Hi, here's the next one for the autumn range. We want a folding quadcopter with a camera for people who have never flown one, in the living room or a calm garden, up to 35 °C. They see the live 720p picture on their phone and fly with the 2.4 GHz handset we already sell. The view must tilt by hand from level to at least 40° down. When they let go of the sticks it should stay over the same spot, indoors too. Folded, with its propellers on, it has to drop into our carry case, which is 280 x 180 x 70 mm inside. Keep it under 180 g ready to fly.

It should run at 3.7 V, take about 20 W in hover and fly for 0.16 hours (nine and a half minutes) on a charge. A child should be able to swap the battery without tools, and it should charge within three hours from any USB port, with the Micro-B leads we already pack. Propellers will get broken, so people must be able to change one at home with a small screwdriver. Please also leave a place for plug-in propeller guards, which we'll sell separately.

We put our name on it and have it made: 100,000 a year. It sells for about 50 dollars, so it can't cost us more than 15 ex works with the battery and without the handset. The maker is an ordinary toy and small-appliance contractor. They have a tool room, metal turning and press work, plastics, board assembly, printing and packing lines, and the usual suppliers for castings, sheet metal, wire goods, rubber, plating, motors and cells.

---

### Hovering on 20 W

The energy comes first. 20 W at 3.7 V is 5.4 A, and 0.16 h of that is 0.86 Ah, so I take a 900 mAh pouch cell of about 20 g. My mass budget is 140 g, but the pieces as drawn add up to about 156 g by estimate, and wires and board components bring some 7 g more. I work the rotors at 155 g, without those last extras, and correct for them at the end: 0.155 × 9.81 / 4 = 0.38 N each.

The ideal power of a rotor is T^1.5 / √(2ρA). For a 152 mm propeller that is 1.1 W, or 4.5 W for all four, so the drive may waste three quarters of what the cell gives. The cheap layout, a small brushed motor straight on a 75 mm propeller, doubles the ideal power to 9 W. With the same losses it would draw 40 W and fly for half the time. Brushless motors can turn a large propeller directly, but each needs a three-phase controller, and 15 dollars doesn't pay for four. So I gear down a coreless brushed motor, 8 × 16 mm, which a single MOSFET can switch.

Nine teeth drive 62 at module 0.4, a ratio of 6.9 on 14.2 mm centres. I estimate hover at 4,100 rpm and 5 mN·m per propeller, with 28,000 rpm and 1.3 A at the motor. The drive gives 5.9 mN·m at 1.5 A and 8 mN·m at 2 A, where the firmware has to hold it, because motor and plug are rated for that. On a full cell the rotor reaches 5,000 rpm, so thrust rises by (5,000/4,100)² = 1.49 to 0.57 N, and torque to 7.4 mN·m.

Without friction the tooth force is at most 8 / 12.4 = 0.65 N. With the wheel above the bearings, the upper one carries about 0.9 N on 2 × 3 mm, or 0.15 MPa. At 0.5 m/s that makes 0.08 MPa·m/s, and oil-filled bronze bushes take about 1.8, so I don't pay for eight ball bearings. Thrust pulls the shaft's head against a steel washer under the lower bush.

### Getting four large propellers into the case

The open rotors stand 174 by 168 mm apart. That leaves 16 mm between front and rear blade tips, and the circles sweep 326 × 320 mm, so the arms must fold. Folding them under the body would stack a 38 mm pod and leg on a 35 mm body, which makes 73 mm in a 70 mm case. I swing them flat instead, 100° about vertical hinges, until the pods lie along the flanks.

Hinged blades would cut the folded width to about 166 mm over the pods, but they add eight blades and their pins. The case has room, so the price decides for one-piece propellers. With the blades of each side parallel and at about 45° to the body, the folded aircraft measures about 248 × 153 × 60 mm.

Each arm turns on a hollow 6.2 mm boss of the lower body, in a bore of 6.45 mm that runs through the whole arm. A square heel stops it when open. The rotor's reaction, up to 8 mN·m, tends to fold the arm, so an acetal plunger clicks into a notch at each end of the swing. Its spring gives 3.7 N when seated. Without friction that holds 3.7 × tan 38° × 7.8 mm = 23 mN·m; with greased friction I expect 50 to 70 mN·m, or 1 to 2 N at the pod. The spring is laid in slack, and a wedge on the top shell loads it as the shell closes, so nobody has to hold four springs down.

The motor hangs down into the leg, which keeps the pod shallow and puts the foot right under it. Winding heat in hover is about 1.3² × 0.48 Ω = 0.8 W, inside PC-ABS. Four vents under the wheel, two slots in the motor's socket and four slits in the leg let the propeller's wash past the can.

Four wires run to each arm, two for the motor and two for a light. They pass round the hinge sleeve through a way that is still 4 mm wide at full fold, and a fork in the arm grips them, so folding doesn't pull on the solder joints.

### Battery, boards and cameras in one narrow body

The battery slides in from the tail on two rails and balances the cameras and boards toward the nose. A bare pouch would be cheaper, but it shouldn't be handled by children, so it gets a welded case of 33 × 76 × 11 mm. A tongue in the case's floor, 16 wide, 20 long and 1.3 mm thick, hooks 0.9 mm behind a ledge and lets go at about 5 N on its pad. The charger, a switching one, sits in the pack behind a Micro-B socket and draws 0.5 A, which nearly any USB port can supply. The tunnel covers that socket in flight.

The flight board, 35 × 68.5 mm, lies on a deck above the tunnel, and the video board, 35 × 30 mm, lies below it at the nose. An optical-flow camera looks down through the belly and, with the inertial sensor and barometer, holds position where satellite signals don't reach. The nose camera turns on two pegs, each in an O-ring squeezed by 0.2 mm, so it stays where it is put. Its stops are at level and at 45° down. The Wi-Fi aerial leaves through the belly's edge and lies under it.

### How the pieces are made

At 100,000 a year every plastic piece is injection moulded. Shells, deck, camera housing and battery case are ABS, and arms and legs a heat-resistant PC-ABS blend, mostly 1.0 mm thick, but 1.2 mm in the top shell's flat panels and 1.3 mm in the belly. Nearly all open in a straight pull, with draft, and the notches where core and cavity shut on each other lean 3°. The leg's slits are too narrow for that and need slides. Arms, legs and propellers come in two hands, which costs extra tools but no extra material.

Gears and plungers are acetal, for low friction. Propellers are polypropylene, which bends before it breaks. Lenses and visor are polycarbonate, and the feet TPE. The rotor shaft is cold headed from boron steel, hardened and ground, and its bushes are sintered. Springs are coiled and the barometer's foam ring is die cut. Motors, cell, camera modules, connectors, O-rings, washers and screws are bought.

### Assembly and repair

Each arm is finished first: bushes, motor with pinion, washer, shaft and wheel, then the leg with lens, light and foot, on three screws. The lower body takes the flow camera, video board and nose camera, then the arms, plungers and springs. Deck, flight board and plugs follow. The top shell closes over everything, and eight screws go in from below. Propellers and battery come last.

To change a propeller, pull off its cap and undo one screw. A new motor means opening the shell, because its plug is inside.

### Against the brief

- **Case:** met; 248 × 153 × 60 mm in 280 × 180 × 70 mm. The blades of each side must first be turned parallel, at about 45° to the body; straight across, they would make it 287 mm wide. The folded pods lie only 0.2 mm apart, so they may touch.
- **Mass under 180 g:** not shown; about 163 g by estimate as drawn, less than a tenth under the limit; my budget of 140 g is missed. The PC-ABS of arms and legs takes 28 cm³ × 0.08 g/cm³ = 2 g of that over plain ABS. That leaves 180 − 163 = 17 g for the guards and the larger cell asked for below. With a fifth in reserve that cell needs 25.4 / 3.7 × 0.16 / 0.8 = 1.4 Ah and weighs about 20 × 1.4 / 0.9 − 20 = 11 g more. Whether its bigger pack and four guards fit in the last 6 g is open, and doubtful; if they don't, arms or shells must get lighter before release.
- **3.7 V and about 20 W:** 5.5 A × 3.7 V = 20.4 W by estimate at 155 g. At 163 g it is 5.5 × (163/155)^1.5 = 5.9 A, or 21.9 W; to be tested. At a full 180 g it would be 21.9 × (180/163)^1.5 = 25.4 W, which misses the 20 W; can the buyer accept that, or must weight come off? The rotors then lift only 4 × 0.57 / (0.18 × 9.81) = 1.3 times the weight on a full cell. At 3.7 V they turn about a tenth slower and lift 1.3 × 0.9² = 1.05 times, too little to steer by, so control at that weight is missed. The motors need a faster winding, with plugs and current limit to match. All three are still to be worked out, and climb and control at 180 g are then to be tested down to the reserve.
- **0.16 h:** missed by a little, by estimate. At 163 g the cell gives 0.9 / 5.9 = 0.153 h, and only if it is drained flat. The pack needs a larger cell, sized with a reserve and for the final weight; pack and tunnel grow with it, and it must still charge within three hours.
- **35 °C:** to be tested. The motor may run 50 K above the air, and 85 °C is close to where ABS softens. At 180 g it would reach about 35 + 50 × (180/155)² = 102 °C, so arms and legs are of a heat-resistant PC-ABS blend, ordered to soften no lower than 120 °C, which costs a little more. The motors are ordered with magnets of grade SH, good for 150 °C, since ordinary neodymium magnets are good for only about 80 °C.
- **Tilt:** met, 45° down against 40°.
- **720p picture, handset link, staying over a spot:** to be tested with the bought modules and the firmware.
- **Charging:** a charger that only passes on the port's 0.5 A would need 1.4 / 0.5 = 2.8 h plus the taper at the end for the larger cell, which misses the three hours. So I take a switching charger: at 90% efficiency and 3.8 V in the cell, that makes 5 × 0.5 × 0.9 / 3.8 = 0.59 A from the port's 0.5 A. The cell as drawn takes 0.9 / 0.59 = 1.5 h plus taper, so about two hours, and the larger one 1.4 / 0.59 = 2.4 h plus taper; to be tested.
- **Battery without tools, propeller with one screwdriver:** met as far as tools go; the latch takes about 5 N, and the propeller has one cross-head screw under its cap. Whether a child can pull the pack off its contacts is to be tested. Both hands of propeller fit every rotor, so they need marks, which the model lacks.
- **Guards:** their place is met; each leg has a slot of 10.6 × 1.8 mm. Without guards the blades are open to fingers. Beginners fly it indoors, so every box should hold a set that keeps fingers out, with only spares sold separately; that adds to the cost, and the buyer, who means to sell them all separately, hasn't agreed to it yet. The set itself is missed: its guards still have to be shaped so that they cage the blades, hold in those slots and share the last 6 g with the bigger pack. The model that follows still lacks these guards, the larger cell with its pack and tunnel, and the faster motors with their plugs and current limit, and all of them hold up its release.
- **100,000 a year:** the processes suit it, but cavities, cycle times and assembly hours still have to be worked out with the maker.
- **The buyer's name:** not in the model yet; the top shell's crown has room to print it behind the button.
- **15 dollars:** not costed; every piece, with guards, larger cell and faster motors, has to be priced before release. Brushed motors, plain bushes, one-piece propellers and moulded hinges serve it.

Three weak spots remain. Hinge play lets a rotor rise or droop by about 0.25 × 46.5 / 7.6 = 1.5 mm; if that unsettles it in flight, boss and bore need a closer fit. The plunger also leans hard on its trough, so its grease must not be left out. And a folded arm that is forced on past its stop may yield from about 13 N at the rotor, an estimate still to be tested, against the 1 to 2 N that fold it. A hand easily pushes harder, so that stop must be made stronger.

design.py (build123d, millimetres) builds the pieces and their assembly, and ends with product, the parts list, where each made piece names the folder of its shop programs. Its other words: bodies: what moves as one, the first standing still; joins: how the copies of a body hold; joints: a tree, each at 0 in the pose drawn; after: joints that move first; holds_by: the pair that keeps a setting, or hand, or load; stops: copies that meet at the end of a range; couples: gears, screws, belts and cables; followers: pushed along until they touch; springs: their two ends; cables: drawn only; order: each copy with the way it comes from, and how far; show: about six seconds of the product at work; comes_out: pulls right out; limbs: a latch, tab or flap that bends as part of its piece; yearly: how many are made in a year; spec: the ratings, loads, sizes and flows of such a product; drives: what moves each axis; tools: tool points with their payload; balances: it walks, flies, swims or balances. Part 1 of 3:

FILE: design.py
"""Folding camera quadcopter. The nose points to -y, the feet stand on z = 0."""
import functools
import math

from build123d import *


# ---- Axes
HINGE_X, HINGE_Y = 48.5, 58
ARM_ANGLE, ARM_LENGTH, FOLD = 34, 46.5, 100
# corner: side in x, side in y, hand (A turns clockwise, B anticlockwise), angle at which the blades stand
CORNERS = {"front left": (1, -1, "A", 47.5), "front right": (-1, -1, "B", -42.5), "rear left": (1, 1, "B", -32.5), "rear right": (-1, 1, "A", 41.5)}
PIVOT_Y, PIVOT_Z, TILT, TILT_MOST = -66.5, 22.8, 15, 45

# ---- Mouldings and screws
SHELL, PANEL_WALL, BELLY, STUB_WALL = 1.0, 1.2, 1.3, 1.2  # shoulders and bilges are stiff by their curve, and thinner than the flat panels
WALL, RIB, DRAFT, RIB_DRAFT = 1.0, 1.3, 1.5, 0.6
ROUND, STUB_ROUND, ROOT_ROUND = 0.5, 0.8, 0.3  # inside corners between walls, round the stubs, and at the roots of ribs
SHUT_DRAFT = 3  # edges of the notches in which core and cavity shut on each other
GATE_ROOM = 0.5  # for the vestige of a gate
SCREW, PILOT, CLEAR, SHELL_CLEAR, RECESS, BOSS = 1.7, 1.3, 1.9, 2.1, 3.6, 4.0
SHORT_SCREW, LONG_SCREW = 5, 6
HINGE_SCREW, HINGE_SCREW_LENGTH, HINGE_HEAD_Z, HINGE_RECESS, DIMPLE = 2, 12, 22.7, 4.2, 3.4

# ---- Fuselage
SEAM, NOSE_Y, TAIL_Y = 28, -78, 67.7
# y, half width at the seam, shoulder height, crown panel (half width, height of its edge, of its middle), width of the ledge beside it,
# half width at the bilge and at the belly, lean of the section
FUSELAGE = [
    (NOSE_Y, 19.6, 39.8, 16.0, 40.9, 41.1, 1.9, 17.8, 14.5, -0.03),
    (-66, 23.2, 40.4, 16.4, 43.4, 43.9, 1.8, 19.8, 16.5, 0),
    (-52, 26.2, 41.2, 16.8, 45.7, 46.4, 1.6, 23.2, 18.5, 0),
    (-38, 27.3, 41.4, 17.1, 46.3, 47.2, 1.3, 24.8, 19.5, 0),
    (-10, 27.3, 41.2, 17.4, 46.2, 47.2, 0.9, 25.0, 19.5, 0),
    (25, 27.3, 40.6, 17.8, 45.2, 46.5, 0.5, 25.0, 19.0, 0),
    (45, 26.3, 40.0, 17.6, 44.3, 45.7, 0.4, 24.4, 17.5, 0.02),
    (57, 24.4, 39.4, 16.2, 43.4, 44.8, 0.4, 22.8, 16.5, 0.04),
    (64, 21.8, 38.4, 13.6, 42.2, 43.6, 0.4, 20.6, 15.5, 0.05),
    (TAIL_Y, 18.6, 36.4, 10.6, 40.2, 41.4, 0.4, 17.8, 14.5, 0.06),
]
PANEL_STEP, BILGE_Z, KEEL_Z, BILGE_BLEND = 0.3, 16, 11, 2.5
LIP_Y, LIP_Z, LIP_HALF, LIP_BACK = -77.6, 34, 19.8, -75.3
BROW_Y, BROW_HEIGHT = -78.3, 2
CHIN = [(-76.3, SEAM), (-70.8, 17.9), (-58, 12.4)]  # y, z
BELLY_END = (61, 14.8)
STRIP_X, STRIP_WIDTH, STRIP_END, STRIP_HEIGHT = 15.4, 3.2, -20, 0.3
VENT_LENGTH, VENT_WIDTH, VENT_PITCH = 3.4, 1.2, 6.6
FRONT_VENTS, REAR_VENTS = (7, 3.3, -55.5, -19), (11, 3.1, -5.8, 48)  # columns, their pitch, first and last y
FLOW_Y, FLOW_BASE, FLOW_TIP_Z, FLOW_SEAT_Z, FLOW_LENS, FLOW_WALL = -43, 14, 9.3, 11.9, 4.5, 1.2
FLOW_BODY, FLOW_BODY_HEIGHT, FLOW_BOARD, KEY_PLAY = 5.6, 3.3, 8, 0.04
AERIAL_X, AERIAL_Y, AERIAL_HOLE = 21.5, 14, 2.2
NOSE_SCREW, REAR_SCREW, WELL_FLOOR = (15, -68), (29.6, 39.7), 1.2
LOCATOR_Y, LOCATOR_HEIGHT = (-10, 10), 2
BUTTON_Y, BUTTON, BUTTON_SLIT, BUTTON_NECK, BUTTON_NECK_END = -40.3, 9.8, 0.6, 4.4, 8.3
BUTTON_Z, TAB_DROP, TAB_THICK, TAB_ROOT, TAB_PIN_AT, TAB_PIN = 47.2, 1.4, 1.2, 14.5, 17, 1.6
VISOR_HALF, VISOR_TOP, VISOR_THICK, VISOR_WING, VISOR_Z = 16.8, 39.3, 1.2, 17.9, LIP_Z + 0.05
WINDOW_WIDTH, WINDOW_HEIGHT, WINDOW_RADIUS, WINDOW_SLOPE, WINDOW_AT = 17.8, 18.6, 5.5, 43, (-70.2, 21.4)
CRADLE_X, CRADLE_THICK, PEG, PEG_END = 9.2, 1.5, 3.8, 11.6
RING_BORE, RING_CORD, RING_GROOVE, RING_GROOVE_WIDTH, RING_SQUEEZE = 3, 1, 3.05, 1.3, 0.2  # O-ring 3 x 1
RING_X, CRADLE_SLOT = CRADLE_X + CRADLE_THICK / 2, RING_GROOVE + 2 * (RING_CORD - RING_SQUEEZE)

# ---- Stubs and hinges, measured along and across the open arm from the hinge
STUB_TOP, STUB_BOTTOM, STUB_TIP, STUB_TIP_AT, STUB_ROOT, STUB_LENGTH, STUB_CHAMFER = 35.4, 21, 9, 1.3, 10.1, 31, 1.3
STUB_STEP_X, HEEL, GROOVE_AT, GROOVE_WIDTH, GROOVE_DEPTH = 37, 6.6, -4.8, 1, 0.6
PIVOT, PIVOT_PLAY, PIVOT_COLLAR, ARM_GAP, END_PLAY = 6.2, 0.25, 8.4, 0.3, 0.3
SLEEVE, HINGE_SPIGOT, HINGE_SPIGOT_Z, PILOT_PLAY = 8.8, 3.8, 25.5, 0.1
SPIGOT_PLAY, HINGE_CLEAR = 0.4, 2.4  # more than the two shells scatter across the diagonal; ISO 273 medium
DETENT_ANGLE, NOTCH_DEPTH, NOTCH_FLANK, DETENT_Z = 190, 0.9, 38, 27.5
PLUNGER, PLUNGER_LENGTH, PLUNGER_NOSE, PLUNGER_PLAY, PLUNGER_STROKE = 3.2, 8, 1, 0.15, 0.7
SPRING_WIRE, SPRING_COILS, SPRING_FREE, SPRING_FITTED = 0.4, 5, 7, 5.4  # 4 N seated and 5 N lifted: 1 to 2 N at the pod fold the arm
TROUGH_WALL = 1.8  # at the mouth, where the plunger leans on it
WEDGE_Z, WEDGE_HALF, WEDGE_SLOT = 23.8, 0.7, 2

# ---- Arms, pods and legs
ARM_TOP, ARM_SEAM, ARM_BOTTOM, ARM_HALF, ARM_CHAMFER, ROOT_WALL = 31.5, 25.5, 23.3, 8.4, 1.3, 1.8
POD, POD_TOP, POD_DECK, LOBE, GEAR_WELL = 30.8, 38.5, 35.3, 12.2, 27
ARM_SCREW_AT, POD_SCREW, COVER_HEAD_Z, COVER_BOSS_Z = 21, (2, 10.4), 24.9, 25.9
GUARD_HALF, GUARD_TOP, GUARD_SLOT_HALF, GUARD_SLOT_Z = 8.1, 30, 5.3, 28.2
WIRE_SILL, WIRE_GAP_END = 24.6, 7.5  # the wires' way is 4 wide at full fold
WIRE_LANE, WIRE_Z, WIRE_CLAMP, WIRE_STACK = -6.2, 26, 1.3, 1.7
SKIRT_BORE, SKIRT_Z = 5.6, 22.9
POD_VENT, POD_VENT_CIRCLE, SOCKET_SLOT = 5, 16, 2.2
LEG_WIDTH, LEG_END_Z, LEG_NOSE, LEG_SLOPE, LEG_CHAMFER = 12.2, 2.2, 13.8, 44, 1.6
SLIT_AT, SLIT_WIDTH, SLIT_END_Z = (-16.4, -11.2), 0.8, 11.5
LENS_LENGTH, LENS_WIDTH, LENS_DOWN, LENS_RIM, LENS_PROUD = 18, 5, 11.8, 1, 0.3
FOOT, FOOT_SOLE = 10, 7
FOOT_PLUG, FOOT_BARB = 4, 0.4
PLUNGER_AT = ARM_HALF - NOTCH_DEPTH + PLUNGER_NOSE * (1 / math.cos(math.radians(NOTCH_FLANK)) - 1) + 0.02
SPRING_AT = PLUNGER_AT + PLUNGER_LENGTH
SPRING_END, FREE_END = SPRING_AT + SPRING_FITTED, SPRING_AT + SPRING_FREE + 0.1
PIVOT_BOTTOM, PIVOT_TOP = ARM_BOTTOM - END_PLAY / 2, ARM_TOP + END_PLAY / 2

# ---- Drives
MODULE, PINION_TEETH, WHEEL_TEETH, SHIFT, BACKLASH, PRESSURE_ANGLE = 0.4, 9, 62, 0.45, 0.12, 20
CENTRES = MODULE * (PINION_TEETH + WHEEL_TEETH) / 2
RATIO = WHEEL_TEETH / PINION_TEETH
MOTOR_AT = ARM_LENGTH - CENTRES
MOTOR, MOTOR_LENGTH, MOTOR_SHAFT, MOTOR_SHAFT_OUT, MOTOR_TOP, MOTOR_LEADS = 8, 16, 1, 4.5, POD_DECK - WALL, 3.2
PINION_WIDTH, PINION_TIP = 3.4, 4.6
PINION_Z = MOTOR_TOP + MOTOR_SHAFT_OUT - PINION_WIDTH  # flush: the press's flat ram stops on the shaft's tip
WHEEL_Z, WHEEL_WIDTH, WHEEL_RIM, WHEEL_HOLE, WHEEL_HOLE_CIRCLE, WHEEL_HUB = 35.7, 2.6, 21.4, 3.4, 14, 5.6
SPIGOT, SPIGOT_FLATS, SPIGOT_LENGTH = 4.4, 3.4, 4.8
BUSH_BORE, BUSH, BUSH_LENGTH, BUSH_Z, PRESS, CRUSH = 2, 5, 3, (24.4, 32.4), 0.04, 0.09
WASHER_BORE, WASHER, WASHER_THICK, END_FLOAT = 2.2, 5, 0.3, 0.25  # ISO 7089 M2
JOURNAL, KNURL, KNURL_LENGTH, SHAFT_HEAD, SHAFT_HEAD_HEIGHT = 1.96, 1.8, 7.4, 3.4, 0.8
TOWER_WAIST = (BUSH_Z[0] + BUSH_LENGTH + BUSH_Z[1]) / 2
SHAFT_Z, HUB_Z = BUSH_Z[0] - WASHER_THICK, BUSH_Z[1] + BUSH_LENGTH + END_FLOAT
PROP_Z, PROP_HUB, PROP_HUB_HEIGHT, PROP_WEB, COLLAR, COLLAR_HEIGHT = 46.5, 8.6, 6.8, 1.4, 6.6, 2
# radius, leading and trailing edge in plan, their heights over the hub's underside, thickness
BLADE = [
    (3, 2.4, -2.4, 5.7, 1.5, 2.2),
    (8, 4.8, -4.9, 6.2, 1.1, 1.8),
    (16, 7.6, -7.7, 6.4, 0.9, 1.4),
    (24, 8.6, -9.2, 6.4, 1.0, 1.2),
    (40, 8.1, -8.1, 6.3, 1.6, 1.1),
    (58, 7.0, -6.7, 6.1, 2.3, 1.0),
    (71, 6.1, -5.7, 5.9, 2.9, 0.9),
    (74.5, 5.4, -5.3, 5.8, 3.1, 0.9),
    (76, 3.6, -4.2, 5.5, 3.4, 0.9),
]
BLADE_EDGE, CAMBER = 0.7, 0.04
CAP, CAP_SKIRT = 9, 2.2
CAP_PRESS = 0.2  # more than the two mouldings scatter
CAP_RIBS, CAP_RIB_BLUNT, CAP_PLAY = 6, 0.1, 0.3  # V ribs, whose blunted tips crush before the skirt is strained

# ---- Camera housing
CAMERA_WIDTH, CAMERA_HEIGHT, CAMERA_RADIUS, CAMERA_FRONT, CAMERA_BACK, CAMERA_LENS = 16.8, 12.4, 5.6, 7.2, 5, 5.5
CAMERA_BOARD_Z, CAMERA_FACE, CAMERA_TAB, BAFFLE_TOP = 1, 1.3, 1.6, 9
CAMERA_BLOCK, FLEX_WIDTH, FLEX_TAIL, FLEX_AT = 7.6, 6, 12.5, -3.7

# ---- Battery and tunnel
PACK_HALF, PACK_FRONT, PACK_BOTTOM, PACK_TOP, PACK_PLAY = 16.5, -9, 17, 27.8, 0.3
CELL_WIDTH, CELL_LENGTH, CELL_THICK, CELL_Y = 30, 42, 8, -1.2
PACK_TAIL, LEAD_IN = (65, 67.3), 0.8  # y of the tail end at the floor and at the lid
LATCH_ROOT, LATCH_END, LATCH_HALF, LATCH_THICK, LATCH_SLIT, LATCH_LIFT = 42.2, 62.4, 8, 1.3, 1, 2.3  # 4 to 5 N on the pad free it
HOOK_Y, HOOK_DEPTH, HOOK_PLAY, PAD_HEIGHT, PAD_PITCH, PULL_LIP = 53.9, 0.9, 0.35, 3, 2.3, 2
CHARGE_Z, CHARGE_HALF, CHARGE_Y, CHARGE_LENGTH, CHARGE_RAIL_X = 21.2, 15.25, 49, 12, 11.5
CHARGE_PADS, CHARGE_LAMP = [(-9, CHARGE_Y + y) for y in (-3, 0, 3)], (6.6, CHARGE_Y + 3.4)  # thermistor, minus, plus
USB_WIDTH, USB_HEIGHT, USB_MOUTH, USB_X = 7.5, 2.45, (6.9, 1.85), CHARGE_HALF - 2.7  # USB 2.0 Micro-B
THUMB_HALF, THUMB_Y = 9, 55.6
RAIL_X, TUNNEL_END, TUNNEL_END_Z, PACK_GATE_X = 14, 1.5, 24, 10  # the gates of tray and lid lie free above the end wall
BLADE_PITCH, BLADE_Z, PLUG_HALF, PLUG_LENGTH, PLUG_Z = 4, 22.9, 4.5, 4, 19.5
PLUG_Y = PACK_FRONT - 0.05 - TUNNEL_END - PLUG_LENGTH / 2
DECK_Z, DECK_FRONT, DECK_REAR, DECK_SKIRT_Z = 28.1, -38, 52, 23
DECK_WINDOWS = [(-26.5, 21, 15), (-9.5, 27, 13), (10.5, 22, 21), (38, 27, 22)]  # y, width, length; the battery plug passes the second
DECK_SCREW_X, DECK_SCREW_Y, DECK_EAR, DECK_EAR_END = 20.4, {-1: -33, 1: 25}, 5.8, 25.3

# ---- Boards and connectors
BOARD_THICK, BOARD_CORNER = 0.8, 1
FLIGHT_Z, FLIGHT_HALF, FLIGHT_FRONT, FLIGHT_REAR = 32.5, 17.5, -46.5, 22
FLIGHT_HOLES = [(side * 13.7, y) for y in (-33.5, 18) for side in (-1, 1)]
ARM_SOCKET_X, ARM_SOCKET_Y, ARM_PITCH, ARM_PIN_HOLE = 10.9, {-1: -22, 1: 8}, 2, 0.75  # JST PH
LINK_X, NOSE_SOCKET_X, FRONT_SOCKET_Y = -13.2, 10, -43  # JST SH
POWER_PADS, AERIAL_PAD, BAROMETER = [(-BLADE_PITCH / 2, PLUG_Y), (BLADE_PITCH / 2, PLUG_Y)], (0, 20), (6.6, -31.5)
POWER_HOLE, WIRE_HOLE, BOARD_HOLE, AERIAL_LENGTH = 1.2, 0.6, 2, 28
VIDEO_Z, VIDEO_HALF, VIDEO_FRONT, VIDEO_REAR, VIDEO_HOLES = 19.5, 17.5, -48, -18, [(-13.4, -35), (13.4, -35)]
VIDEO_SOCKET_X, VIDEO_SOCKET_Y, FLEX_SOCKET_Y, WIFI_Y = {"link": LINK_X, "flow": -LINK_X}, -44.5, -43.2, -27.5
LEG_LIGHT, LEG_LIGHT_CORNER, LEG_LIGHT_PADS = (17, 4.4), 2, [(-5.4, -0.85), (-5.4, 0.85)]
NOSE_LIGHT, NOSE_LIGHT_PADS, NOSE_LIGHT_Y, NOSE_LAMPS = (32, 4.4), [(4, 0), (6, 0)], -72.5, (-13.5, 0, 13.5)
SWITCH_HEIGHT, SWITCH_TRAVEL, SWITCH_PLAY = 7, 0.25, 0.4
FOAM, FOAM_HOLE, FOAM_THICK, FOAM_SQUEEZE, HOOD = 10.5, 4.4, 3, 0.9, 6.8
MOTOR_WIRE, LIGHT_WIRE, POWER_WIRE, RIBBON, FLEX, AERIAL = 0.8, 0.6, 1.4, 0.5, 0.3, 1.1
FLIGHT_TOP, VIDEO_TOP, CHARGE_TOP = FLIGHT_Z + BOARD_THICK, VIDEO_Z + BOARD_THICK, CHARGE_Z + BOARD_THICK

ON_BASE = (Align.CENTER, Align.CENTER, Align.MIN)


# ================================================================ Features that several pieces share
def tan(angle):
    return math.tan(math.radians(angle))


def sin(angle):
    return math.sin(math.radians(angle))


def cos(angle):
    return math.cos(math.radians(angle))


def post(x, y, root, tip, d, draft=RIB_DRAFT):
    """A boss or core pin, d across at its tip, that widens toward its root."""
    way = Plane((x, y, root), z_dir=(0, 0, tip - root))
    if not draft:
        return Solid.make_cylinder(d / 2, abs(tip - root), way)
    return Solid.make_cone(d / 2 + abs(tip - root) * tan(draft), d / 2, abs(tip - root), way)


def drawn(outline, root, tip, draft=DRAFT):
    """An outline, true at the height root, drawn to the height tip with draft."""
    face = Pos(0, 0, root) * outline
    if (face.normal_at().Z > 0) != (tip > root):
        face = -face
    return Solid.extrude_taper(face, (0, 0, tip - root), draft) if draft else Solid.extrude(face, (0, 0, tip - root))


def flat(*corners):
    return Face(Wire.make_polygon(corners))


def rib(x0, x1, y0, y1, root, tip, draft=RIB_DRAFT):
    """A rib or slot with these sizes at its tip, that widens toward its root."""
    more = abs(tip - root) * tan(draft)
    x0, x1, y0, y1 = min(x0, x1) - more, max(x0, x1) + more, min(y0, y1) - more, max(y0, y1) + more
    return drawn(flat((x0, y0), (x1, y0), (x1, y1), (x0, y1)), root, tip, draft)


def brick(x0, x1, y0, y1, z0, z1):
    return rib(x0, x1, y0, y1, z0, z1, 0)


def club(x0, r0, x1, r1):
    """The outline round two circles on the x axis."""
    lean = (r0 - r1) / (x1 - x0)
    a, b = [[(x + r * lean, side * r * math.sqrt(1 - lean ** 2)) for side in (1, -1)] for x, r in ((x0, r0), (x1, r1))]
    return Face(Wire([Edge.make_three_point_arc(a[0], (x0 - r0, 0), a[1]), Edge.make_line(a[1], b[1]),
                      Edge.make_three_point_arc(b[1], (x1 + r1, 0), b[0]), Edge.make_line(b[0], a[0])]))


def bevelled(solid, end, size):
    """The solid with a chamfer round its top (end -1) or bottom (end 0)."""
    return solid.chamfer(size, None, solid.faces().sort_by(Axis.Z)[end].edges())


def inside_corners(part, where=lambda middle: True, least=50):
    """The edges at which two faces meet in a sharp inside corner, of those whose middle passes the test."""
    sides = {}
    for face in part.faces():
        for edge in face.edges():
            sides.setdefault(edge, []).append((face, edge))
    corners = []
    for (first, edge), (second, _) in (pair for pair in sides.values() if len(pair) == 2):
        if where(middle := edge @ 0.5):
            a, b = first.normal_at(middle), second.normal_at(middle)
            if a.get_angle(b) > least and a.cross(b).dot(edge % 0.5) < 0:
                corners.append(edge)
    return corners


def evened(rows, count, turning):
    """Rows at even steps, on curves that pass through the given ones without overshooting."""
    steps = [math.hypot(b[0] - a[0], max(abs(b[i] - a[i]) for i in turning) * 3) for a, b in zip(rows, rows[1:])]
    rates = [[(v - u) / h for u, v in zip(a, b)] for a, b, h in zip(rows, rows[1:], steps)]
    slopes = [rates[0], *([2 * p * q / (p + q) if p * q > 0 else 0 for p, q in zip(a, b)] for a, b in zip(rates, rates[1:])), rates[-1]]
    out = []
    for i in range(count):
        s, k = i * sum(steps) / (count - 1), 0
        while k < len(steps) - 1 and s > steps[k]:
            s, k = s - steps[k], k + 1
        t, h = s / steps[k], steps[k]
        out.append([(1 + 2 * t) * (1 - t) ** 2 * a + t * (1 - t) ** 2 * h * p + t * t * (3 - 2 * t) * b + t * t * (t - 1) * h * q
                    for a, b, p, q in zip(rows[k], rows[k + 1], slopes[k], slopes[k + 1])])
    return out


def curve(controls, count=7):
    """Points on the Bezier curve of these control points."""
    order = len(controls) - 1
    return [sum((Vector(c) * (math.comb(order, i) * t ** i * (1 - t) ** (order - i)) for i, c in enumerate(controls)), Vector())
            for t in (k / (count - 1) for k in range(count))]


def inward(sections, stations, walls, way):
    """Half sections (x, z) moved in by each point's wall; way is 1 where they run upward, -1 where downward."""
    out = []
    for k, points in enumerate(sections):
        before, after = max(k - 1, 0), min(k + 1, len(sections) - 1)
        moved = []
        for i, point in enumerate(points):
            along = (points[min(i + 1, len(points) - 1)] - point).normalized() if i == 0 else (point - points[i - 1]).normalized()
            if 0 < i < len(points) - 1:
                along = (along + (points[i + 1] - point).normalized()).normalized()
            normal = Vector(along.Y, -along.X) * way if point.X else Vector(0, way)
            slope = (sections[after][i] - sections[before][i]).dot(normal) / (stations[after] - stations[before])
            moved.append(point - normal * (walls[i] * min(math.hypot(1, slope), 1.4)))
        out.append(moved)
    return out


def hinge_place(corner):
    """The hinge's frame: x runs out along the open arm."""
    side, end = CORNERS[corner][:2]
    return Pos(side * HINGE_X, end * HINGE_Y) * Rot(Z=arm_heading(corner))


def arm_heading(corner):
    side, end = CORNERS[corner][:2]
    return end * ARM_ANGLE if side > 0 else 180 - end * ARM_ANGLE


def at_hinges(*shapes):
    """Features of the A hand, placed at all four hinges."""
    return [hinge_place(corner) * (shape if hand == "A" else shape.mirror(Plane.XZ)) for corner, (_, _, hand, _) in CORNERS.items() for shape in shapes]


def both_sides(x, y):
    return [(-x, y), (x, y)]


SHELL_SCREWS = [(x, y, z) for place, z in ((NOSE_SCREW, LIP_Z), (REAR_SCREW, SEAM)) for x, y in both_sides(*place)]  # z: where the bosses meet
DECK_SCREWS = both_sides(DECK_SCREW_X, DECK_SCREW_Y[1]) + both_sides(DECK_SCREW_X, DECK_SCREW_Y[-1])
COVER_SCREWS = [(ARM_SCREW_AT, 0), *[(ARM_LENGTH + POD_SCREW[0], side * POD_SCREW[1]) for side in (-1, 1)]]
CAMERA_PLANE = Plane((0, PIVOT_Y, PIVOT_Z), x_dir=(1, 0, 0), z_dir=(0, -cos(TILT), -sin(TILT)))
VISOR_PLANE = Plane((0, NOSE_Y + VISOR_THICK - FUSELAGE[0][-1] * (VISOR_Z - SEAM), VISOR_Z), x_dir=(1, 0, 0), z_dir=(0, -1, -FUSELAGE[0][-1]))
WINDOW_PLANE = Plane((0, *WINDOW_AT), x_dir=(1, 0, 0), z_dir=(0, -cos(WINDOW_SLOPE), -sin(WINDOW_SLOPE)))
LENS_PLANE = Plane((ARM_LENGTH + LEG_NOSE - LENS_DOWN * cos(LEG_SLOPE), 0, ARM_BOTTOM - LENS_DOWN * sin(LEG_SLOPE)),
                   x_dir=(cos(LEG_SLOPE), 0, sin(LEG_SLOPE)), z_dir=(-sin(LEG_SLOPE), 0, cos(LEG_SLOPE)))


# ================================================================ Skin of the fuselage
@functools.cache
def canopy(wall=0):
    """The top shell's body, or the room a wall inside it: flanks, a narrow ledge on each side and the crown panel."""
    rows = [list(row) for row in FUSELAGE]
    thick = wall * PANEL_WALL / SHELL
    rows[-1][0] -= thick
    rows = evened(rows, 25, (1, 5))
    halves = []
    for y, half, shoulder, panel, edge, crown, ledge, *_ in rows:
        flank = curve([(half, SEAM), (half - 0.4, shoulder - 1), (half - 0.7, shoulder), (panel + ledge, edge - PANEL_STEP - 0.1 * ledge)])
        halves.append([*flank, Vector(panel * 0.6, crown - (crown - edge) * 0.36 - PANEL_STEP * bool(wall) / 3), Vector(0, crown)])
    if wall:
        halves = inward(halves, [row[0] for row in rows], [thick, thick, (thick + wall) / 2, *[wall] * 5, thick], 1)
    wires = []
    for (y, _, _, panel, edge, *_, lean), half in zip(rows, halves):
        flank, ridge = half[:-2], half[-1]
        if wall:
            flank[0] = Vector(flank[0].X + 0.04, SEAM - 1)
        steps = [flank[-1]] if wall else [flank[-1], Vector(panel + 0.1, edge - PANEL_STEP), Vector(panel, edge)]
        spot = lambda p, side: (side * p.X, y - lean * (p.Y - SEAM), p.Y)
        edges = [Edge.make_line(spot(flank[0], -1), spot(flank[0], 1)), Edge.make_three_point_arc(spot(steps[-1], 1), spot(ridge, 1), spot(steps[-1], -1))]
        for side in (1, -1):
            edges.append(Edge.make_spline([spot(p, side) for p in flank], parameters=list(range(len(flank)))))
            edges += [Edge.make_line(spot(a, side), spot(b, side)) for a, b in zip(steps, steps[1:])]
        wires.append(Wire(edges))
    with BuildPart() as body:
        add(Solid.make_loft(wires))
        if wall:
            split(bisect_by=Plane((0, NOSE_Y + thick, SEAM), z_dir=(0, 1, FUSELAGE[0][-1])))
    return body.part


def belly_z(y):
    (y0, z0), (y1, z1) = CHIN[-1], BELLY_END
    return z0 + (z1 - z0) * (y - y0) / (y1 - y0)


def tail_y(z):
    return BELLY_END[0] + (TAIL_Y - 0.1 - BELLY_END[0]) * (z - BELLY_END[1]) / (SEAM - BELLY_END[1])


@functools.cache
def keel(wall=0):
    """The lower body seen from the side: lip, chin, belly and tail."""
    top = 50
    lip = (CHIN[0][0] + (LIP_Y - CHIN[0][0]) * (top - SEAM) / (LIP_Z - SEAM), top)
    with BuildPart() as side:
        with BuildSketch(Plane.YZ):
            with BuildLine():
                ThreePointArc(*CHIN)
                Polyline(CHIN[-1], BELLY_END, (tail_y(top), top), lip, CHIN[0])
            make_face()
            if wall:
                offset(amount=-wall, kind=Kind.INTERSECTION)
        extrude(amount=40, both=True)
    return side.part


@functools.cache
def hull(wall=0):
    """The lower body's outside, or the room a wall inside it, which runs on above the seam."""
    rows = evened(FUSELAGE, 25, (1, 5))
    halves = [curve([(half, SEAM), (bilge, BILGE_Z), (belly, KEEL_Z)]) for _, half, *_, bilge, belly, _ in rows]
    if wall:
        halves = inward(halves, [row[0] for row in rows], [wall] * 7, -1)
    wires = []
    for (y, *_), flank in zip(rows, halves):
        if wall:
            flank[0] = Vector(flank[0].X + 0.06, SEAM + 0.5)
        spot = lambda p, side: (side * p.X, y, p.Y)
        wires.append(Wire([*(Edge.make_spline([spot(p, side) for p in flank], parameters=list(range(len(flank)))) for side in (1, -1)),
                           *(Edge.make_line(spot(p, -1), spot(p, 1)) for p in (flank[0], flank[-1]))]))
    if wall:
        room = (Solid.make_loft(wires) & keel(wall * BELLY / SHELL)).solid()
        bilges = [edge for edge in room.edges() if abs(edge.center().X) > NOSE_SCREW[0] and edge.center().Z < SEAM - 0.3]
        return room.fillet(BILGE_BLEND - wall, bilges) if wall == SHELL else room
    with BuildPart() as body:
        add(Solid.make_loft(wires))
        add(keel(), mode=Mode.INTERSECT)
        fillet([edge for edge in body.edges() if abs(edge.center().X) > PACK_HALF and edge.center().Y > 0 and edge.center().Z < SEAM - 1], BILGE_BLEND)
    return body.part


@functools.cache
def stub(face, wall=0):
    """One half of a stub, from the seam to its upper or lower face, or the room inside it."""
    way = 1 if face > SEAM else -1
    outline = club(-STUB_LENGTH - 4, STUB_ROOT - wall, STUB_TIP_AT, STUB_TIP - wall)
    return bevelled(drawn(outline, SEAM - way * 0.3 * bool(wall), face - way * wall), -(way > 0), STUB_CHAMFER - 0.55 * wall)


def arm_gap(root, tip):
    """The gap in the stub's walls in which the arm swings."""
    step = lambda across: (STUB_STEP_X - HINGE_X - across * sin(ARM_ANGLE)) / cos(ARM_ANGLE)
    outline = Wire.make_polygon([(-HEEL, -14), (14, -14), (14, 12), (step(12), 12), (step(5), 5), (-HEEL, 0)])
    return drawn(Face(outline.offset_2d(abs(tip - root) * tan(SHUT_DRAFT) - 0.05, Kind.INTERSECTION)), root, tip, SHUT_DRAFT)


def visor_gap():
    """The opening for the visor and the step that takes the lower body's lip."""
    return [rib(0.1 - VISOR_HALF, VISOR_HALF - 0.1, NOSE_Y - 2, NOSE_Y + 2, SEAM - 1, VISOR_TOP, SHUT_DRAFT),
            rib(-25, 25, NOSE_Y - 2, LIP_BACK + 0.05, SEAM - 1, VISOR_Z, SHUT_DRAFT)]


# ================================================================ Fuselage pieces
def detent_wedge(root):
    """Its ramp loads the detent spring as the shell closes, and its face is then the spring's seat"""
    tip = FREE_END + 0.45
    with BuildPart() as wedge:
        add(rib(SPRING_END + 0.07, tip + 0.9, -WEDGE_HALF, WEDGE_HALF, root, WEDGE_Z))
        split(bisect_by=Plane((tip, 0, WEDGE_Z), z_dir=(DETENT_Z - WEDGE_Z, 0, tip - SPRING_END)), keep=Keep.TOP)
    return wedge.part


@functools.cache
def make_top_shell():
    skirt, ceiling = ARM_TOP + ARM_GAP, STUB_TOP - STUB_WALL
    with BuildPart() as inside:
        # screw bosses at the nose
        add([post(x, y, 48, LIP_Z, BOSS - 0.4) for x, y in both_sides(*NOSE_SCREW)])
        # fingers that keep the camera's pegs down
        add([rib(side * (CRADLE_X + 0.05), side * (CRADLE_X + CRADLE_THICK), PIVOT_Y - 1.3, PIVOT_Y + 1.3, 48, PIVOT_Z + CRADLE_SLOT / 2) for side in (-1, 1)])
        # rib that stops the camera when it looks level
        add(rib(-0.7, 0.7, PIVOT_Y + CAMERA_TAB + 0.03, PIVOT_Y + CAMERA_TAB + 7.5, 48, PIVOT_Z + BAFFLE_TOP + 1.5))
        # ribs that keep the plungers and their springs down, and gussets that carry each stub's outer wall into the canopy
        add(at_hinges(Rot(Z=DETENT_ANGLE) * rib(ARM_HALF + 0.4, 30, -0.6, 0.6, 48, DETENT_Z + PLUNGER + 0.25), rib(-29, -19, -9.7, -8.4, 48, SEAM + 2)))
        # pad and pin for the button's tab
        add(rib(-BUTTON_NECK / 2, BUTTON_NECK / 2, BUTTON_Y + TAB_ROOT + 0.1, BUTTON_Y + TAB_PIN_AT + 2.5, 48, BUTTON_Z - TAB_DROP))
        add(post(0, BUTTON_Y + TAB_PIN_AT, 48, BUTTON_Z - TAB_DROP - TAB_THICK - 0.4, TAB_PIN - 0.1))
        # hood that presses on the foam ring and keeps light and draught from the barometer
        add(post(*BAROMETER, 48, FLIGHT_TOP + FOAM_THICK - FOAM_SQUEEZE, HOOD))
        add(post(*BAROMETER, FLIGHT_TOP, 48, HOOD - 2 * WALL - 0.25), mode=Mode.SUBTRACT)
        add(canopy(SHELL / 2).fuse(brick(-CRADLE_X - 2, CRADLE_X + 2, PIVOT_Y - 2, PIVOT_Y + 2, PIVOT_Z, SEAM), *at_hinges(stub(STUB_TOP, STUB_WALL / 2))), mode=Mode.INTERSECT)
    with BuildPart() as shell:
        add(canopy())
        add(at_hinges(stub(STUB_TOP)))
        fillet(inside_corners(shell.part, lambda p: p.Z < STUB_TOP + 0.1, 30), STUB_ROUND)  # where the stubs leave the flanks
        add(canopy(SHELL), mode=Mode.SUBTRACT)
        add(at_hinges(stub(STUB_TOP, STUB_WALL)), mode=Mode.SUBTRACT)
        add(at_hinges(arm_gap(SEAM - 1, skirt)), mode=Mode.SUBTRACT)
        add(visor_gap(), mode=Mode.SUBTRACT)
        add(inside.part)
        fillet(inside_corners(shell.part, lambda p: VISOR_TOP + 1 < p.Z and abs(p.X) < NOSE_SCREW[0] + 1 and NOSE_Y + 4 < p.Y < BUTTON_Y + TAB_ROOT - 2), ROOT_ROUND)
        add([post(x, y, ceiling + 0.3, SEAM, BOSS) for x, y in both_sides(*REAR_SCREW)])
        # spigots that enter the hinge bosses and guide the shell home, with a collar over the arm and a rib under the groove
        add(at_hinges(bevelled(post(0, 0, ceiling + 0.3, HINGE_SPIGOT_Z, HINGE_SPIGOT), 0, 0.3),
                      post(0, 0, ceiling + 0.3, PIVOT_TOP, PIVOT_COLLAR) - post(0, 0, PIVOT_TOP, ceiling + 0.3, PIVOT_COLLAR - 2 * WALL),
                      brick(GROOVE_AT - 1.5, GROOVE_AT + 1.5, -8.2, 8.2, ceiling - GROOVE_DEPTH, ceiling + 0.1)))
        fillet(inside_corners(shell.part, lambda p: abs(p.Z - ceiling) < 0.01), ROOT_ROUND)
        add(at_hinges(Rot(Z=DETENT_ANGLE) * detent_wedge(ceiling + 0.3)))
        add(at_hinges(post(0, 0, HINGE_SPIGOT_Z, STUB_TOP, 0.75 * HINGE_SCREW), post(0, 0, HINGE_SPIGOT_Z, SEAM, HINGE_SCREW + 0.05), post(0, 0, STUB_TOP + 1, STUB_TOP - 0.9, DIMPLE),
                      brick(GROOVE_AT - GROOVE_WIDTH / 2, GROOVE_AT + GROOVE_WIDTH / 2, -10, 10, STUB_TOP - GROOVE_DEPTH, STUB_TOP + 1)), mode=Mode.SUBTRACT)
        add([post(x, y, z, ceiling - 0.2 if y > 0 else z + 7.4, PILOT) for x, y, z in SHELL_SCREWS], mode=Mode.SUBTRACT)
        # keyhole for the button
        with BuildSketch(Plane.XY.offset(BUTTON_Z - 3)):
            with Locations((0, BUTTON_Y)):
                Circle(BUTTON / 2 + BUTTON_SLIT)
                Rectangle(BUTTON_NECK + 2 * BUTTON_SLIT, BUTTON_NECK_END + 0.1, align=(Align.CENTER, Align.MIN))
        extrude(amount=5, mode=Mode.SUBTRACT)
    return shell.part


def make_button():
    """Flush with the crown at z = 0; its springy tab runs on under the shell."""
    with BuildPart() as button:
        with BuildSketch():
            Circle(BUTTON / 2)
            Rectangle(BUTTON_NECK, BUTTON_NECK_END, align=(Align.CENTER, Align.MIN))
        extrude(amount=-TAB_DROP)
        with BuildSketch(Plane.XY.offset(-TAB_DROP)):
            with Locations((0, BUTTON_NECK_END - 1.5)):
                Rectangle(BUTTON_NECK, TAB_PIN_AT + 4 - BUTTON_NECK_END, align=(Align.CENTER, Align.MIN))
            with Locations((0, TAB_PIN_AT)):
                Circle(TAB_PIN / 2, mode=Mode.SUBTRACT)
        extrude(amount=-TAB_THICK)
        add(post(0, 0, -TAB_DROP, FLIGHT_TOP + SWITCH_HEIGHT + SWITCH_PLAY - BUTTON_Z, 1.8))  # plunger
    return button.part


def camera_window():
    with BuildPart() as window:
        with BuildSketch(WINDOW_PLANE):
            RectangleRounded(WINDOW_WIDTH, WINDOW_HEIGHT, WINDOW_RADIUS)
        extrude(amount=4, both=True)
    return window.part


def flow_turret(wall=0):
    """The stepped cone round the downward lens, or the room inside it."""
    base, top = belly_z(FLOW_Y), FLOW_SEAT_Z + 3
    outside = [(3.4, FLOW_TIP_Z), (3.8, FLOW_SEAT_Z - FLOW_WALL), (5, FLOW_SEAT_Z - FLOW_WALL), (FLOW_BASE / 2 + 0.6, base + 0.6), (FLOW_BASE / 2 + 0.6, top)]
    inside = [(FLOW_LENS / 2 + 0.05, FLOW_TIP_Z + FLOW_WALL), (FLOW_LENS / 2 + 0.05, FLOW_SEAT_Z), (4.5, FLOW_SEAT_Z), (FLOW_BASE / 2 - 0.3, base + 1.3), (FLOW_BASE / 2 - 0.3, top + 1)]
    points = [tuple(a + (b - a) * wall / FLOW_WALL for a, b in zip(p, q)) for p, q in zip(outside, inside)]
    with BuildPart() as turret:
        with BuildSketch(Plane.XZ.offset(-FLOW_Y)):
            Polygon((0, points[0][1]), *points, (0, points[-1][1]), align=None)
        revolve(axis=Axis((0, FLOW_Y, 0), (0, 0, 1)))
    return turret.part


def vent_places():
    """Staggered slots in two fields, clear of the downward lens."""
    places = []
    for columns, pitch, first, last in (FRONT_VENTS, REAR_VENTS):
        for column in range(columns):
            x, y = (column - columns // 2) * pitch, first + column % 2 * VENT_PITCH / 2
            places += [(x, y + row * VENT_PITCH) for row in range(int((last - y) / VENT_PITCH) + 1)]
    return [(x, y) for x, y in places if math.hypot(x, max(abs(y - FLOW_Y) - VENT_LENGTH / 2, 0)) > FLOW_BASE / 2 + 1.6]


def tail_gap():
    """The mouth of the battery tunnel, with a lead-in on its sill."""
    half, sill = PACK_HALF + PACK_PLAY, PACK_BOTTOM - 0.1
    edge = tail_y(sill) - LEAD_IN
    with BuildPart() as gap:
        add(rib(-half, half, THUMB_Y, TAIL_Y + 3, SEAM + 1, sill))
        with BuildSketch(Plane.YZ):
            Polygon((edge, sill), (edge + 2, sill - 2), (TAIL_Y + 3, sill - 2), (TAIL_Y + 3, sill), align=None)
        extrude(amount=half, both=True)
    return gap.part


def thumb_notch():
    with BuildPart() as notch:
        with BuildSketch(Plane.XY.offset(KEEL_Z)):
            with Locations((0, THUMB_Y)):
                RectangleRounded(2 * THUMB_HALF, 20, 5, align=(Align.CENTER, Align.MIN))
        extrude(amount=8)
    return notch.part


def detent_seat():
    """The trough in which plunger and spring lie unloaded until the shell closes, and the two stops of the arm"""
    floor, top, inner = STUB_BOTTOM + STUB_WALL / 2, DETENT_Z + PLUNGER - 0.2, PLUNGER / 2 + PLUNGER_PLAY
    mouth, end, over_chamfer = ARM_HALF + 0.35, FREE_END + RIB, STUB_BOTTOM + STUB_WALL - 0.1
    spread = (top - floor) * tan(RIB_DRAFT)
    with BuildSketch() as outline:
        Polygon((mouth, inner), (end + RIB / 2, inner), (end + RIB / 2, inner + RIB), (mouth, inner + TROUGH_WALL), align=None)
        offset(amount=spread, kind=Kind.INTERSECTION)
        fillet(outline.vertices(), ROUND + spread)
    wall = drawn(outline.face(), floor, top, RIB_DRAFT)
    with BuildPart() as buttress:
        add(rib(-22.5, -10.6, 7, 8.8, over_chamfer, SEAM - 0.1))
        split(bisect_by=Plane((-13, 0, SEAM), z_dir=(-sin(15), 0, cos(15))), keep=Keep.BOTTOM)
    with BuildPart() as seat:
        with Locations(Rot(Z=DETENT_ANGLE)):
            add([wall, wall.mirror(Plane.XZ)])
            add(rib(mouth, SPRING_END - 2.3, -0.6, 0.6, floor, DETENT_Z - 0.02))
            add(rib(ARM_HALF + 0.05, ARM_HALF + 1.8, -10.5, -7.7, floor, SEAM))  # stop of the folded arm
        add(buttress.part)
        add(rib(-HEEL - 1.6, -HEEL - 0.03, -8.4, -6.3, over_chamfer, SEAM))  # stop of the open arm
    return seat.part


def spring_ledges():
    """Ledges and shoulders for the free spring's end, beside the slot of the wedge"""
    floor, inner, end = STUB_BOTTOM + STUB_WALL / 2, PLUNGER / 2 + PLUNGER_PLAY, FREE_END + RIB
    ledge = DETENT_Z + PLUNGER / 2 - math.sqrt(PLUNGER ** 2 - WEDGE_SLOT ** 2) / 2 - 0.02
    with BuildPart() as ledges:
        with Locations(Rot(Z=DETENT_ANGLE)):
            for side in (-1, 1):
                add(rib(SPRING_END - 1, end - 0.4, side * WEDGE_SLOT / 2, side * (inner + 0.4), floor, ledge))
                add(rib(FREE_END, end - 0.1, side * (WEDGE_SLOT / 2 + 0.1), side * (inner + 0.5), floor, DETENT_Z + PLUNGER - 0.3))
    return ledges.part

@functools.cache
def make_lower_body():
    floor, rim, wall_y = STUB_BOTTOM + STUB_WALL, ARM_BOTTOM - ARM_GAP, PACK_FRONT - 0.05
    pocket_y = wall_y - TUNNEL_END - PLUG_LENGTH
    with BuildPart() as inside:
        # wells of the nose screws; bosses of deck and video board
        add([post(x, y, KEEL_Z, LIP_Z, RECESS + 2 * SHELL) for x, y in both_sides(*NOSE_SCREW)])
        add([bevelled(post(x, y, KEEL_Z, DECK_Z, BOSS - 0.4), -1, 0.3) for x, y in DECK_SCREWS])
        add([post(x, y, KEEL_Z, VIDEO_Z, BOSS) for x, y in VIDEO_HOLES])
        for side in (-1, 1):
            # cheeks that carry the camera's pegs, the nose light and the visor
            x0, x1 = side * CRADLE_X, side * (CRADLE_X + CRADLE_THICK)
            add(rib(x0, x1, NOSE_Y, PIVOT_Y + 6, KEEL_Z, PIVOT_Z + 3.5))
            add(rib(x0 + side * 0.05, x1 - side * 0.05, NOSE_Y, NOSE_LIGHT_Y + 1.6, KEEL_Z, LIP_Z))
            # rails under the battery, rests under the video board, tabs that locate the top shell
            add(rib(side * (RAIL_X - 0.65), side * (RAIL_X + 0.65), wall_y + 1.5, THUMB_Y + 5, KEEL_Z, PACK_BOTTOM - 0.05))
            add(post(side * VIDEO_HOLES[1][0], VIDEO_FRONT + 2, KEEL_Z, VIDEO_Z, 1.6))
            for y in LOCATOR_Y:
                add(rib(side * 24.2, side * 28, y - 0.7, y + 0.7, KEEL_Z, SEAM - 0.2))
        # end wall of the tunnel, and the pocket of the battery plug
        add(rib(-RAIL_X - 1, RAIL_X + 1, wall_y - TUNNEL_END + 0.1, wall_y - 0.02, KEEL_Z, PACK_TOP))
        add([rib(side * (PLUG_HALF + 2.5), side * (RAIL_X + 2), wall_y - TUNNEL_END - 1, wall_y + 1, SEAM, TUNNEL_END_Z) for side in (-1, 1)], mode=Mode.SUBTRACT)
        add(rib(-PLUG_HALF - 1.6, PLUG_HALF + 1.6, pocket_y - 1.5, pocket_y - 0.1, KEEL_Z, PACK_TOP))
        for side in (-1, 1):
            add(rib(side * (PLUG_HALF + 0.1), side * (PLUG_HALF + 1.5), pocket_y - 0.5, wall_y - 0.5, KEEL_Z, PACK_TOP - 0.5))
        add(rib(-3.2, 3.2, PLUG_Y, wall_y + 1, SEAM + 1, BLADE_Z - 2), mode=Mode.SUBTRACT)
        # ledge for the battery's hook
        add(rib(-LATCH_HALF, LATCH_HALF, HOOK_Y + HOOK_PLAY, THUMB_Y + 0.2, KEEL_Z, PACK_BOTTOM - 0.05))
        add([hull(SHELL / 2).fuse(keel(SHELL / 2) & brick(-30, 30, NOSE_Y, TAIL_Y, SEAM, LIP_Z + 1))], mode=Mode.INTERSECT)
    with BuildPart() as lip:
        add(rib(-LIP_HALF, LIP_HALF, NOSE_Y - 1, LIP_BACK - 0.1, SEAM, LIP_Z))
        add(keel(), mode=Mode.INTERSECT)
    with BuildPart() as strips:
        add([brick(x - STRIP_WIDTH / 2, x + STRIP_WIDTH / 2, NOSE_Y, y, 0, SEAM - 0.5) for x, y in both_sides(STRIP_X, STRIP_END)])
        add(keel(-STRIP_HEIGHT), mode=Mode.INTERSECT)
    with BuildPart() as body:
        add(hull())
        add(strips.part)
        add(at_hinges(stub(STUB_BOTTOM)))
        fillet(inside_corners(body.part, lambda p: abs(p.X) > STRIP_X + STRIP_WIDTH, 30), STUB_ROUND)  # where the stubs leave the flanks
        add(flow_turret())
        add(hull(SHELL), mode=Mode.SUBTRACT)
        add(flow_turret(FLOW_WALL), mode=Mode.SUBTRACT)
        add(at_hinges(stub(STUB_BOTTOM, STUB_WALL)), mode=Mode.SUBTRACT)
        add(at_hinges(arm_gap(SEAM + 1, rim)), mode=Mode.SUBTRACT)
        add(lip.part)
        add(rib(0.1 - LIP_HALF, LIP_HALF - 0.1, BROW_Y, LIP_BACK - 1, LIP_Z, LIP_Z - BROW_HEIGHT))  # brow under the visor
        add(camera_window(), mode=Mode.SUBTRACT)
        add(tail_gap(), mode=Mode.SUBTRACT)
        add(inside.part)
        fillet(inside_corners(body.part, lambda p: abs(abs(p.X) - PLUG_HALF - 1.6) < 0.2 and abs(p.Y - wall_y + TUNNEL_END) < 0.2 and p.Z < TUNNEL_END_Z - 1), ROUND)
        fillet(inside_corners(body.part, lambda p: abs(p.Z - belly_z(p.Y) - BELLY) < 0.5 and VIDEO_FRONT < p.Y < THUMB_Y - 3), ROOT_ROUND)
        for side in (-1, 1):
            x0, x1 = side * (CRADLE_X + 0.1), side * (CRADLE_X + CRADLE_THICK - 0.1)
            add(bevelled(rib(x0, x1, LIP_Y + VISOR_THICK + 0.1, NOSE_LIGHT_Y - BOARD_THICK - 0.15, LIP_Z - 0.5, VISOR_TOP - 1.5), -1, 0.4))
            add(rib(x0, x1, NOSE_LIGHT_Y + 0.08, NOSE_LIGHT_Y + 1.5, LIP_Z - 0.5, VISOR_TOP - 1.5))
            add([bevelled(rib(side * 24.3, side * 25.95, y - 0.67, y + 0.67, SEAM - 0.5, SEAM + LOCATOR_HEIGHT), -1, 0.45) for y in LOCATOR_Y])
        # walls that clock the flow camera, and a post that only its board's cut corner passes
        key, seat = FLOW_BODY / 2 + KEY_PLAY, FLOW_SEAT_Z - 0.1
        add([bevelled(rib(-key - 0.5, key - 0.4, FLOW_Y + side * key, FLOW_Y + side * (key + 1.1), seat, FLOW_SEAT_Z + 2.6), -1, 0.3) for side in (-1, 1)])
        add(rib(-key - 1.3, -key - 0.3, FLOW_Y - key - 0.05, FLOW_Y - key - 1.05, seat, FLOW_SEAT_Z + FLOW_BODY_HEIGHT + BOARD_THICK))
        # hinge bosses, each through the whole arm and with a collar under it
        add(at_hinges(bevelled(post(0, 0, floor - 0.3, PIVOT_TOP, PIVOT), -1, 0.3), post(0, 0, floor - 0.3, PIVOT_BOTTOM, PIVOT_COLLAR)))
        add(at_hinges(post(0, 0, PIVOT_TOP, HINGE_SPIGOT_Z, HINGE_SPIGOT + SPIGOT_PLAY), post(0, 0, PIVOT_TOP + 0.1, PIVOT_TOP - 0.5, HINGE_SPIGOT - 0.2, 45)), mode=Mode.SUBTRACT)
        add(at_hinges(detent_seat()))
        add([post(x, y, floor - 0.3, SEAM, RECESS + 2 * WALL) for x, y in both_sides(*REAR_SCREW)])
        fillet(inside_corners(body.part, lambda p: abs(p.Z - floor) < 0.01), ROOT_ROUND)
        fillet(inside_corners(body.part, lambda p: abs(p.Z - PIVOT_BOTTOM) < 0.01 and abs(p.X) > HINGE_X - PIVOT / 2 - 0.2), ROUND)
        add(at_hinges(spring_ledges()))
        # slots that squeeze the rings on the camera's pegs
        with BuildSketch(Plane.YZ):
            with Locations((PIVOT_Y, PIVOT_Z + 3)):
                SlotCenterToCenter(6, CRADLE_SLOT, rotation=90)
        extrude(amount=CRADLE_X + CRADLE_THICK + 0.4, both=True, mode=Mode.SUBTRACT)
        # screw holes
        add(at_hinges(post(0, 0, STUB_BOTTOM, SEAM, HINGE_CLEAR), post(0, 0, STUB_BOTTOM - 1, HINGE_HEAD_Z, HINGE_RECESS)), mode=Mode.SUBTRACT)
        add([post(x, y, KEEL_Z, z - WELL_FLOOR, RECESS) for x, y, z in SHELL_SCREWS], mode=Mode.SUBTRACT)
        add([post(x, y, z - 2, z + 1, SHELL_CLEAR, 0) for x, y, z in SHELL_SCREWS], mode=Mode.SUBTRACT)
        add([post(x, y, DECK_Z, DECK_Z - 7, PILOT) for x, y in DECK_SCREWS], mode=Mode.SUBTRACT)
        add([post(x, y, VIDEO_Z, VIDEO_Z - 5, PILOT) for x, y in VIDEO_HOLES], mode=Mode.SUBTRACT)
        # openings in the belly
        add(thumb_notch(), mode=Mode.SUBTRACT)
        add(post(0, FLOW_Y, 0, FLOW_SEAT_Z, FLOW_LENS + 0.1, 0), mode=Mode.SUBTRACT)
        add([post(x, y, KEEL_Z, PACK_BOTTOM + 3, AERIAL_HOLE, 0) for x, y in both_sides(AERIAL_X, AERIAL_Y)], mode=Mode.SUBTRACT)
        with BuildSketch(Plane.XY.offset(KEEL_Z)):
            with Locations(*vent_places()):
                Rectangle(VENT_WIDTH, VENT_LENGTH)
        extrude(amount=PACK_BOTTOM - KEEL_Z, mode=Mode.SUBTRACT)
    return body.part


def make_deck():
    """Roof and sides of the battery tunnel, with the posts of the flight board; its ears keep the arms' wires below the seam"""
    inner, top = PACK_HALF + PACK_PLAY, DECK_Z + WALL
    half = inner + WALL + 0.2
    with BuildPart() as deck:
        with BuildSketch(Plane.XY.offset(DECK_Z)):
            with Locations((0, (DECK_FRONT + DECK_REAR) / 2)):
                RectangleRounded(2 * half, DECK_REAR - DECK_FRONT, 1.5)
            for y in DECK_SCREW_Y.values():
                with Locations((0, y)):
                    SlotOverall(2 * DECK_EAR_END, DECK_EAR)
            for y, width, length in DECK_WINDOWS:
                with Locations((0, y)):
                    RectangleRounded(width, length, 2, mode=Mode.SUBTRACT)
            with Locations(*DECK_SCREWS):
                Circle(CLEAR / 2, mode=Mode.SUBTRACT)
        extrude(amount=WALL)
        for side in (-1, 1):
            for y0, y1 in ((PACK_FRONT + 1, DECK_SCREW_Y[1] - 4), (DECK_SCREW_Y[1] + 4, DECK_REAR - 2)):
                add(rib(side * (inner + 0.05), side * (inner + WALL), y0, y1, DECK_Z, DECK_SKIRT_Z))
        # collars that locate it on two diagonal bosses
        add([post(x, y, DECK_Z, DECK_Z - WALL, DECK_EAR - 0.2) for x, y in DECK_SCREWS[::3]])
        add([post(x, y, DECK_Z - WALL, DECK_Z, BOSS - 0.4 + PILOT_PLAY) for x, y in DECK_SCREWS[::3]], mode=Mode.SUBTRACT)
        add([post(x, y, top, FLIGHT_Z, BOSS) for x, y in FLIGHT_HOLES])
        add([post(x, y, DECK_Z, FLIGHT_Z, PILOT, 0) for x, y in FLIGHT_HOLES], mode=Mode.SUBTRACT)
    return deck.part


def make_visor():
    """Its origin is the middle of the lower edge of its back; z points forward."""
    height = VISOR_TOP - VISOR_Z - 0.04
    with BuildPart() as visor:
        with BuildSketch():
            Trapezoid(2 * (VISOR_HALF - 0.2 + height * tan(SHUT_DRAFT)), height, 90 - SHUT_DRAFT, align=(Align.CENTER, Align.MIN))  # its ends lean with the opening's
        extrude(amount=VISOR_THICK)
        for side in (-1, 1):
            add(brick(side * (VISOR_HALF - 1.6), side * VISOR_WING, 0, height - 2, -WALL, 0))  # wings, cemented behind the top shell's nose
    return visor.part


# ================================================================ Camera housing (z is the optical axis, x the tilt axis)
def camera_cup(depth, edge, wall=0, face=0):
    end = depth - math.copysign(face, depth)
    with BuildPart() as cup:
        for z in (0, end):
            less = wall + abs(z) * tan(3)
            with BuildSketch(Plane.XY.offset(z)):
                RectangleRounded(CAMERA_WIDTH - 2 * less, CAMERA_HEIGHT - 2 * less, CAMERA_RADIUS - less)
        loft(ruled=True)
        fillet(cup.faces().sort_by(Axis.Z)[-(depth > 0)].edges(), edge - wall)
    return cup.part


def half_pegs(way):
    """Each peg has a groove for the ring that carries it and gives the friction"""
    with BuildPart() as pegs:
        Cylinder(PEG / 2, 2 * PEG_END, rotation=(0, 90, 0))
        with Locations((-RING_X, 0, 0), (RING_X, 0, 0)):
            Cylinder(PEG / 2, RING_GROOVE_WIDTH, rotation=(0, 90, 0), mode=Mode.SUBTRACT)
            Cylinder(RING_GROOVE / 2, RING_GROOVE_WIDTH, rotation=(0, 90, 0))
        split(bisect_by=Plane.XY, keep=Keep.TOP if way > 0 else Keep.BOTTOM)
    return pegs.part


def make_friction_ring():
    with BuildPart() as ring:
        Torus((RING_BORE + RING_CORD) / 2, RING_CORD / 2)
    return ring.part


def make_camera_front():
    with BuildPart() as ribs:  # they clock the camera by its square block
        for side in (-1, 1):
            add([bevelled(rib(side * (CAMERA_BLOCK / 2 + KEY_PLAY), side * CAMERA_WIDTH / 2, y - 0.5, y + 0.5, CAMERA_FRONT, CAMERA_BOARD_Z + 2), 0, 0.3) for y in (-2.2, 2.2)])
        add(camera_cup(CAMERA_FRONT, 1.6, WALL / 2, CAMERA_FACE / 2), mode=Mode.INTERSECT)
    with BuildPart() as front:
        add(camera_cup(CAMERA_FRONT, 1.6))
        add(half_pegs(1))
        add(camera_cup(CAMERA_FRONT, 1.6, WALL, CAMERA_FACE), mode=Mode.SUBTRACT)
        add(ribs.part)
        add(post(0, 0, CAMERA_FRONT + 0.1, CAMERA_FRONT - 0.3, 7.8, 45), mode=Mode.SUBTRACT)  # dish round the bezel
        add(post(0, 0, CAMERA_FRONT - 0.4, CAMERA_FRONT + 0.5, 7, 10))
        add(post(0, 0, 0, CAMERA_FRONT + 1, CAMERA_LENS + 0.1, 0), mode=Mode.SUBTRACT)
    return front.part


def flex_notch():
    """Open to the seam, so that the camera's flex is laid in, not threaded"""
    return rib(-FLEX_WIDTH / 2 - 0.3, FLEX_WIDTH / 2 + 0.3, -CAMERA_HEIGHT, FLEX_AT + 0.8, 0.1, -CAMERA_BACK - 1, SHUT_DRAFT)


def make_camera_back():
    floor, top = -CAMERA_BACK + WALL / 2, CAMERA_BOARD_Z - 0.2
    with BuildPart() as ribs:  # they locate the front half and stop short of the camera
        for side in (-1, 1):
            add(rib(side * 5, side * (CAMERA_WIDTH / 2 - WALL - 0.1), -0.5, 0.5, floor, top))
        add(rib(-0.5, 0.5, 3.2, CAMERA_HEIGHT / 2 - WALL - 0.1, floor, top))
        add(camera_cup(-CAMERA_BACK, 2.4, WALL / 2, WALL / 2).fuse(brick(-9, 9, -7, 7, 0, 2)), mode=Mode.INTERSECT)
    with BuildPart() as back:
        add(camera_cup(-CAMERA_BACK, 2.4))
        add(half_pegs(-1))
        add(brick(-5, 5, 0, (PIVOT_Y - LIP_BACK) / sin(TILT_MOST), -CAMERA_TAB, 0))  # finger that meets the lower body's lip at full tilt
        add(brick(-CRADLE_X + 0.3, CRADLE_X - 0.3, -3.5, BAFFLE_TOP, -CAMERA_TAB, 0))  # baffle: keeps the nose light's glare from the window
        add(camera_cup(-CAMERA_BACK, 2.4, WALL, CAMERA_FACE), mode=Mode.SUBTRACT)
        add(ribs.part)
        add(flex_notch(), mode=Mode.SUBTRACT)
    return back.part


def make_nose_camera():
    with BuildPart() as camera:
        with BuildSketch(Plane.XY.offset(CAMERA_BOARD_Z)):
            RectangleRounded(12, 8, 2)
        extrude(amount=BOARD_THICK)
        with BuildSketch(Plane.XY.offset(CAMERA_BOARD_Z + BOARD_THICK)):
            Rectangle(CAMERA_BLOCK, CAMERA_BLOCK)
        extrude(amount=CAMERA_FRONT - CAMERA_FACE - CAMERA_BOARD_Z - BOARD_THICK)
        add(post(0, 0, CAMERA_FRONT - CAMERA_FACE, CAMERA_FRONT + 0.3, CAMERA_LENS, 0))
        add(post(0, 0, CAMERA_FRONT + 0.4, CAMERA_FRONT - 0.5, 2.6, 45), mode=Mode.SUBTRACT)
        with Locations((0, 0, CAMERA_FRONT - 1.8)):
            Sphere(1.7)
    return camera.part
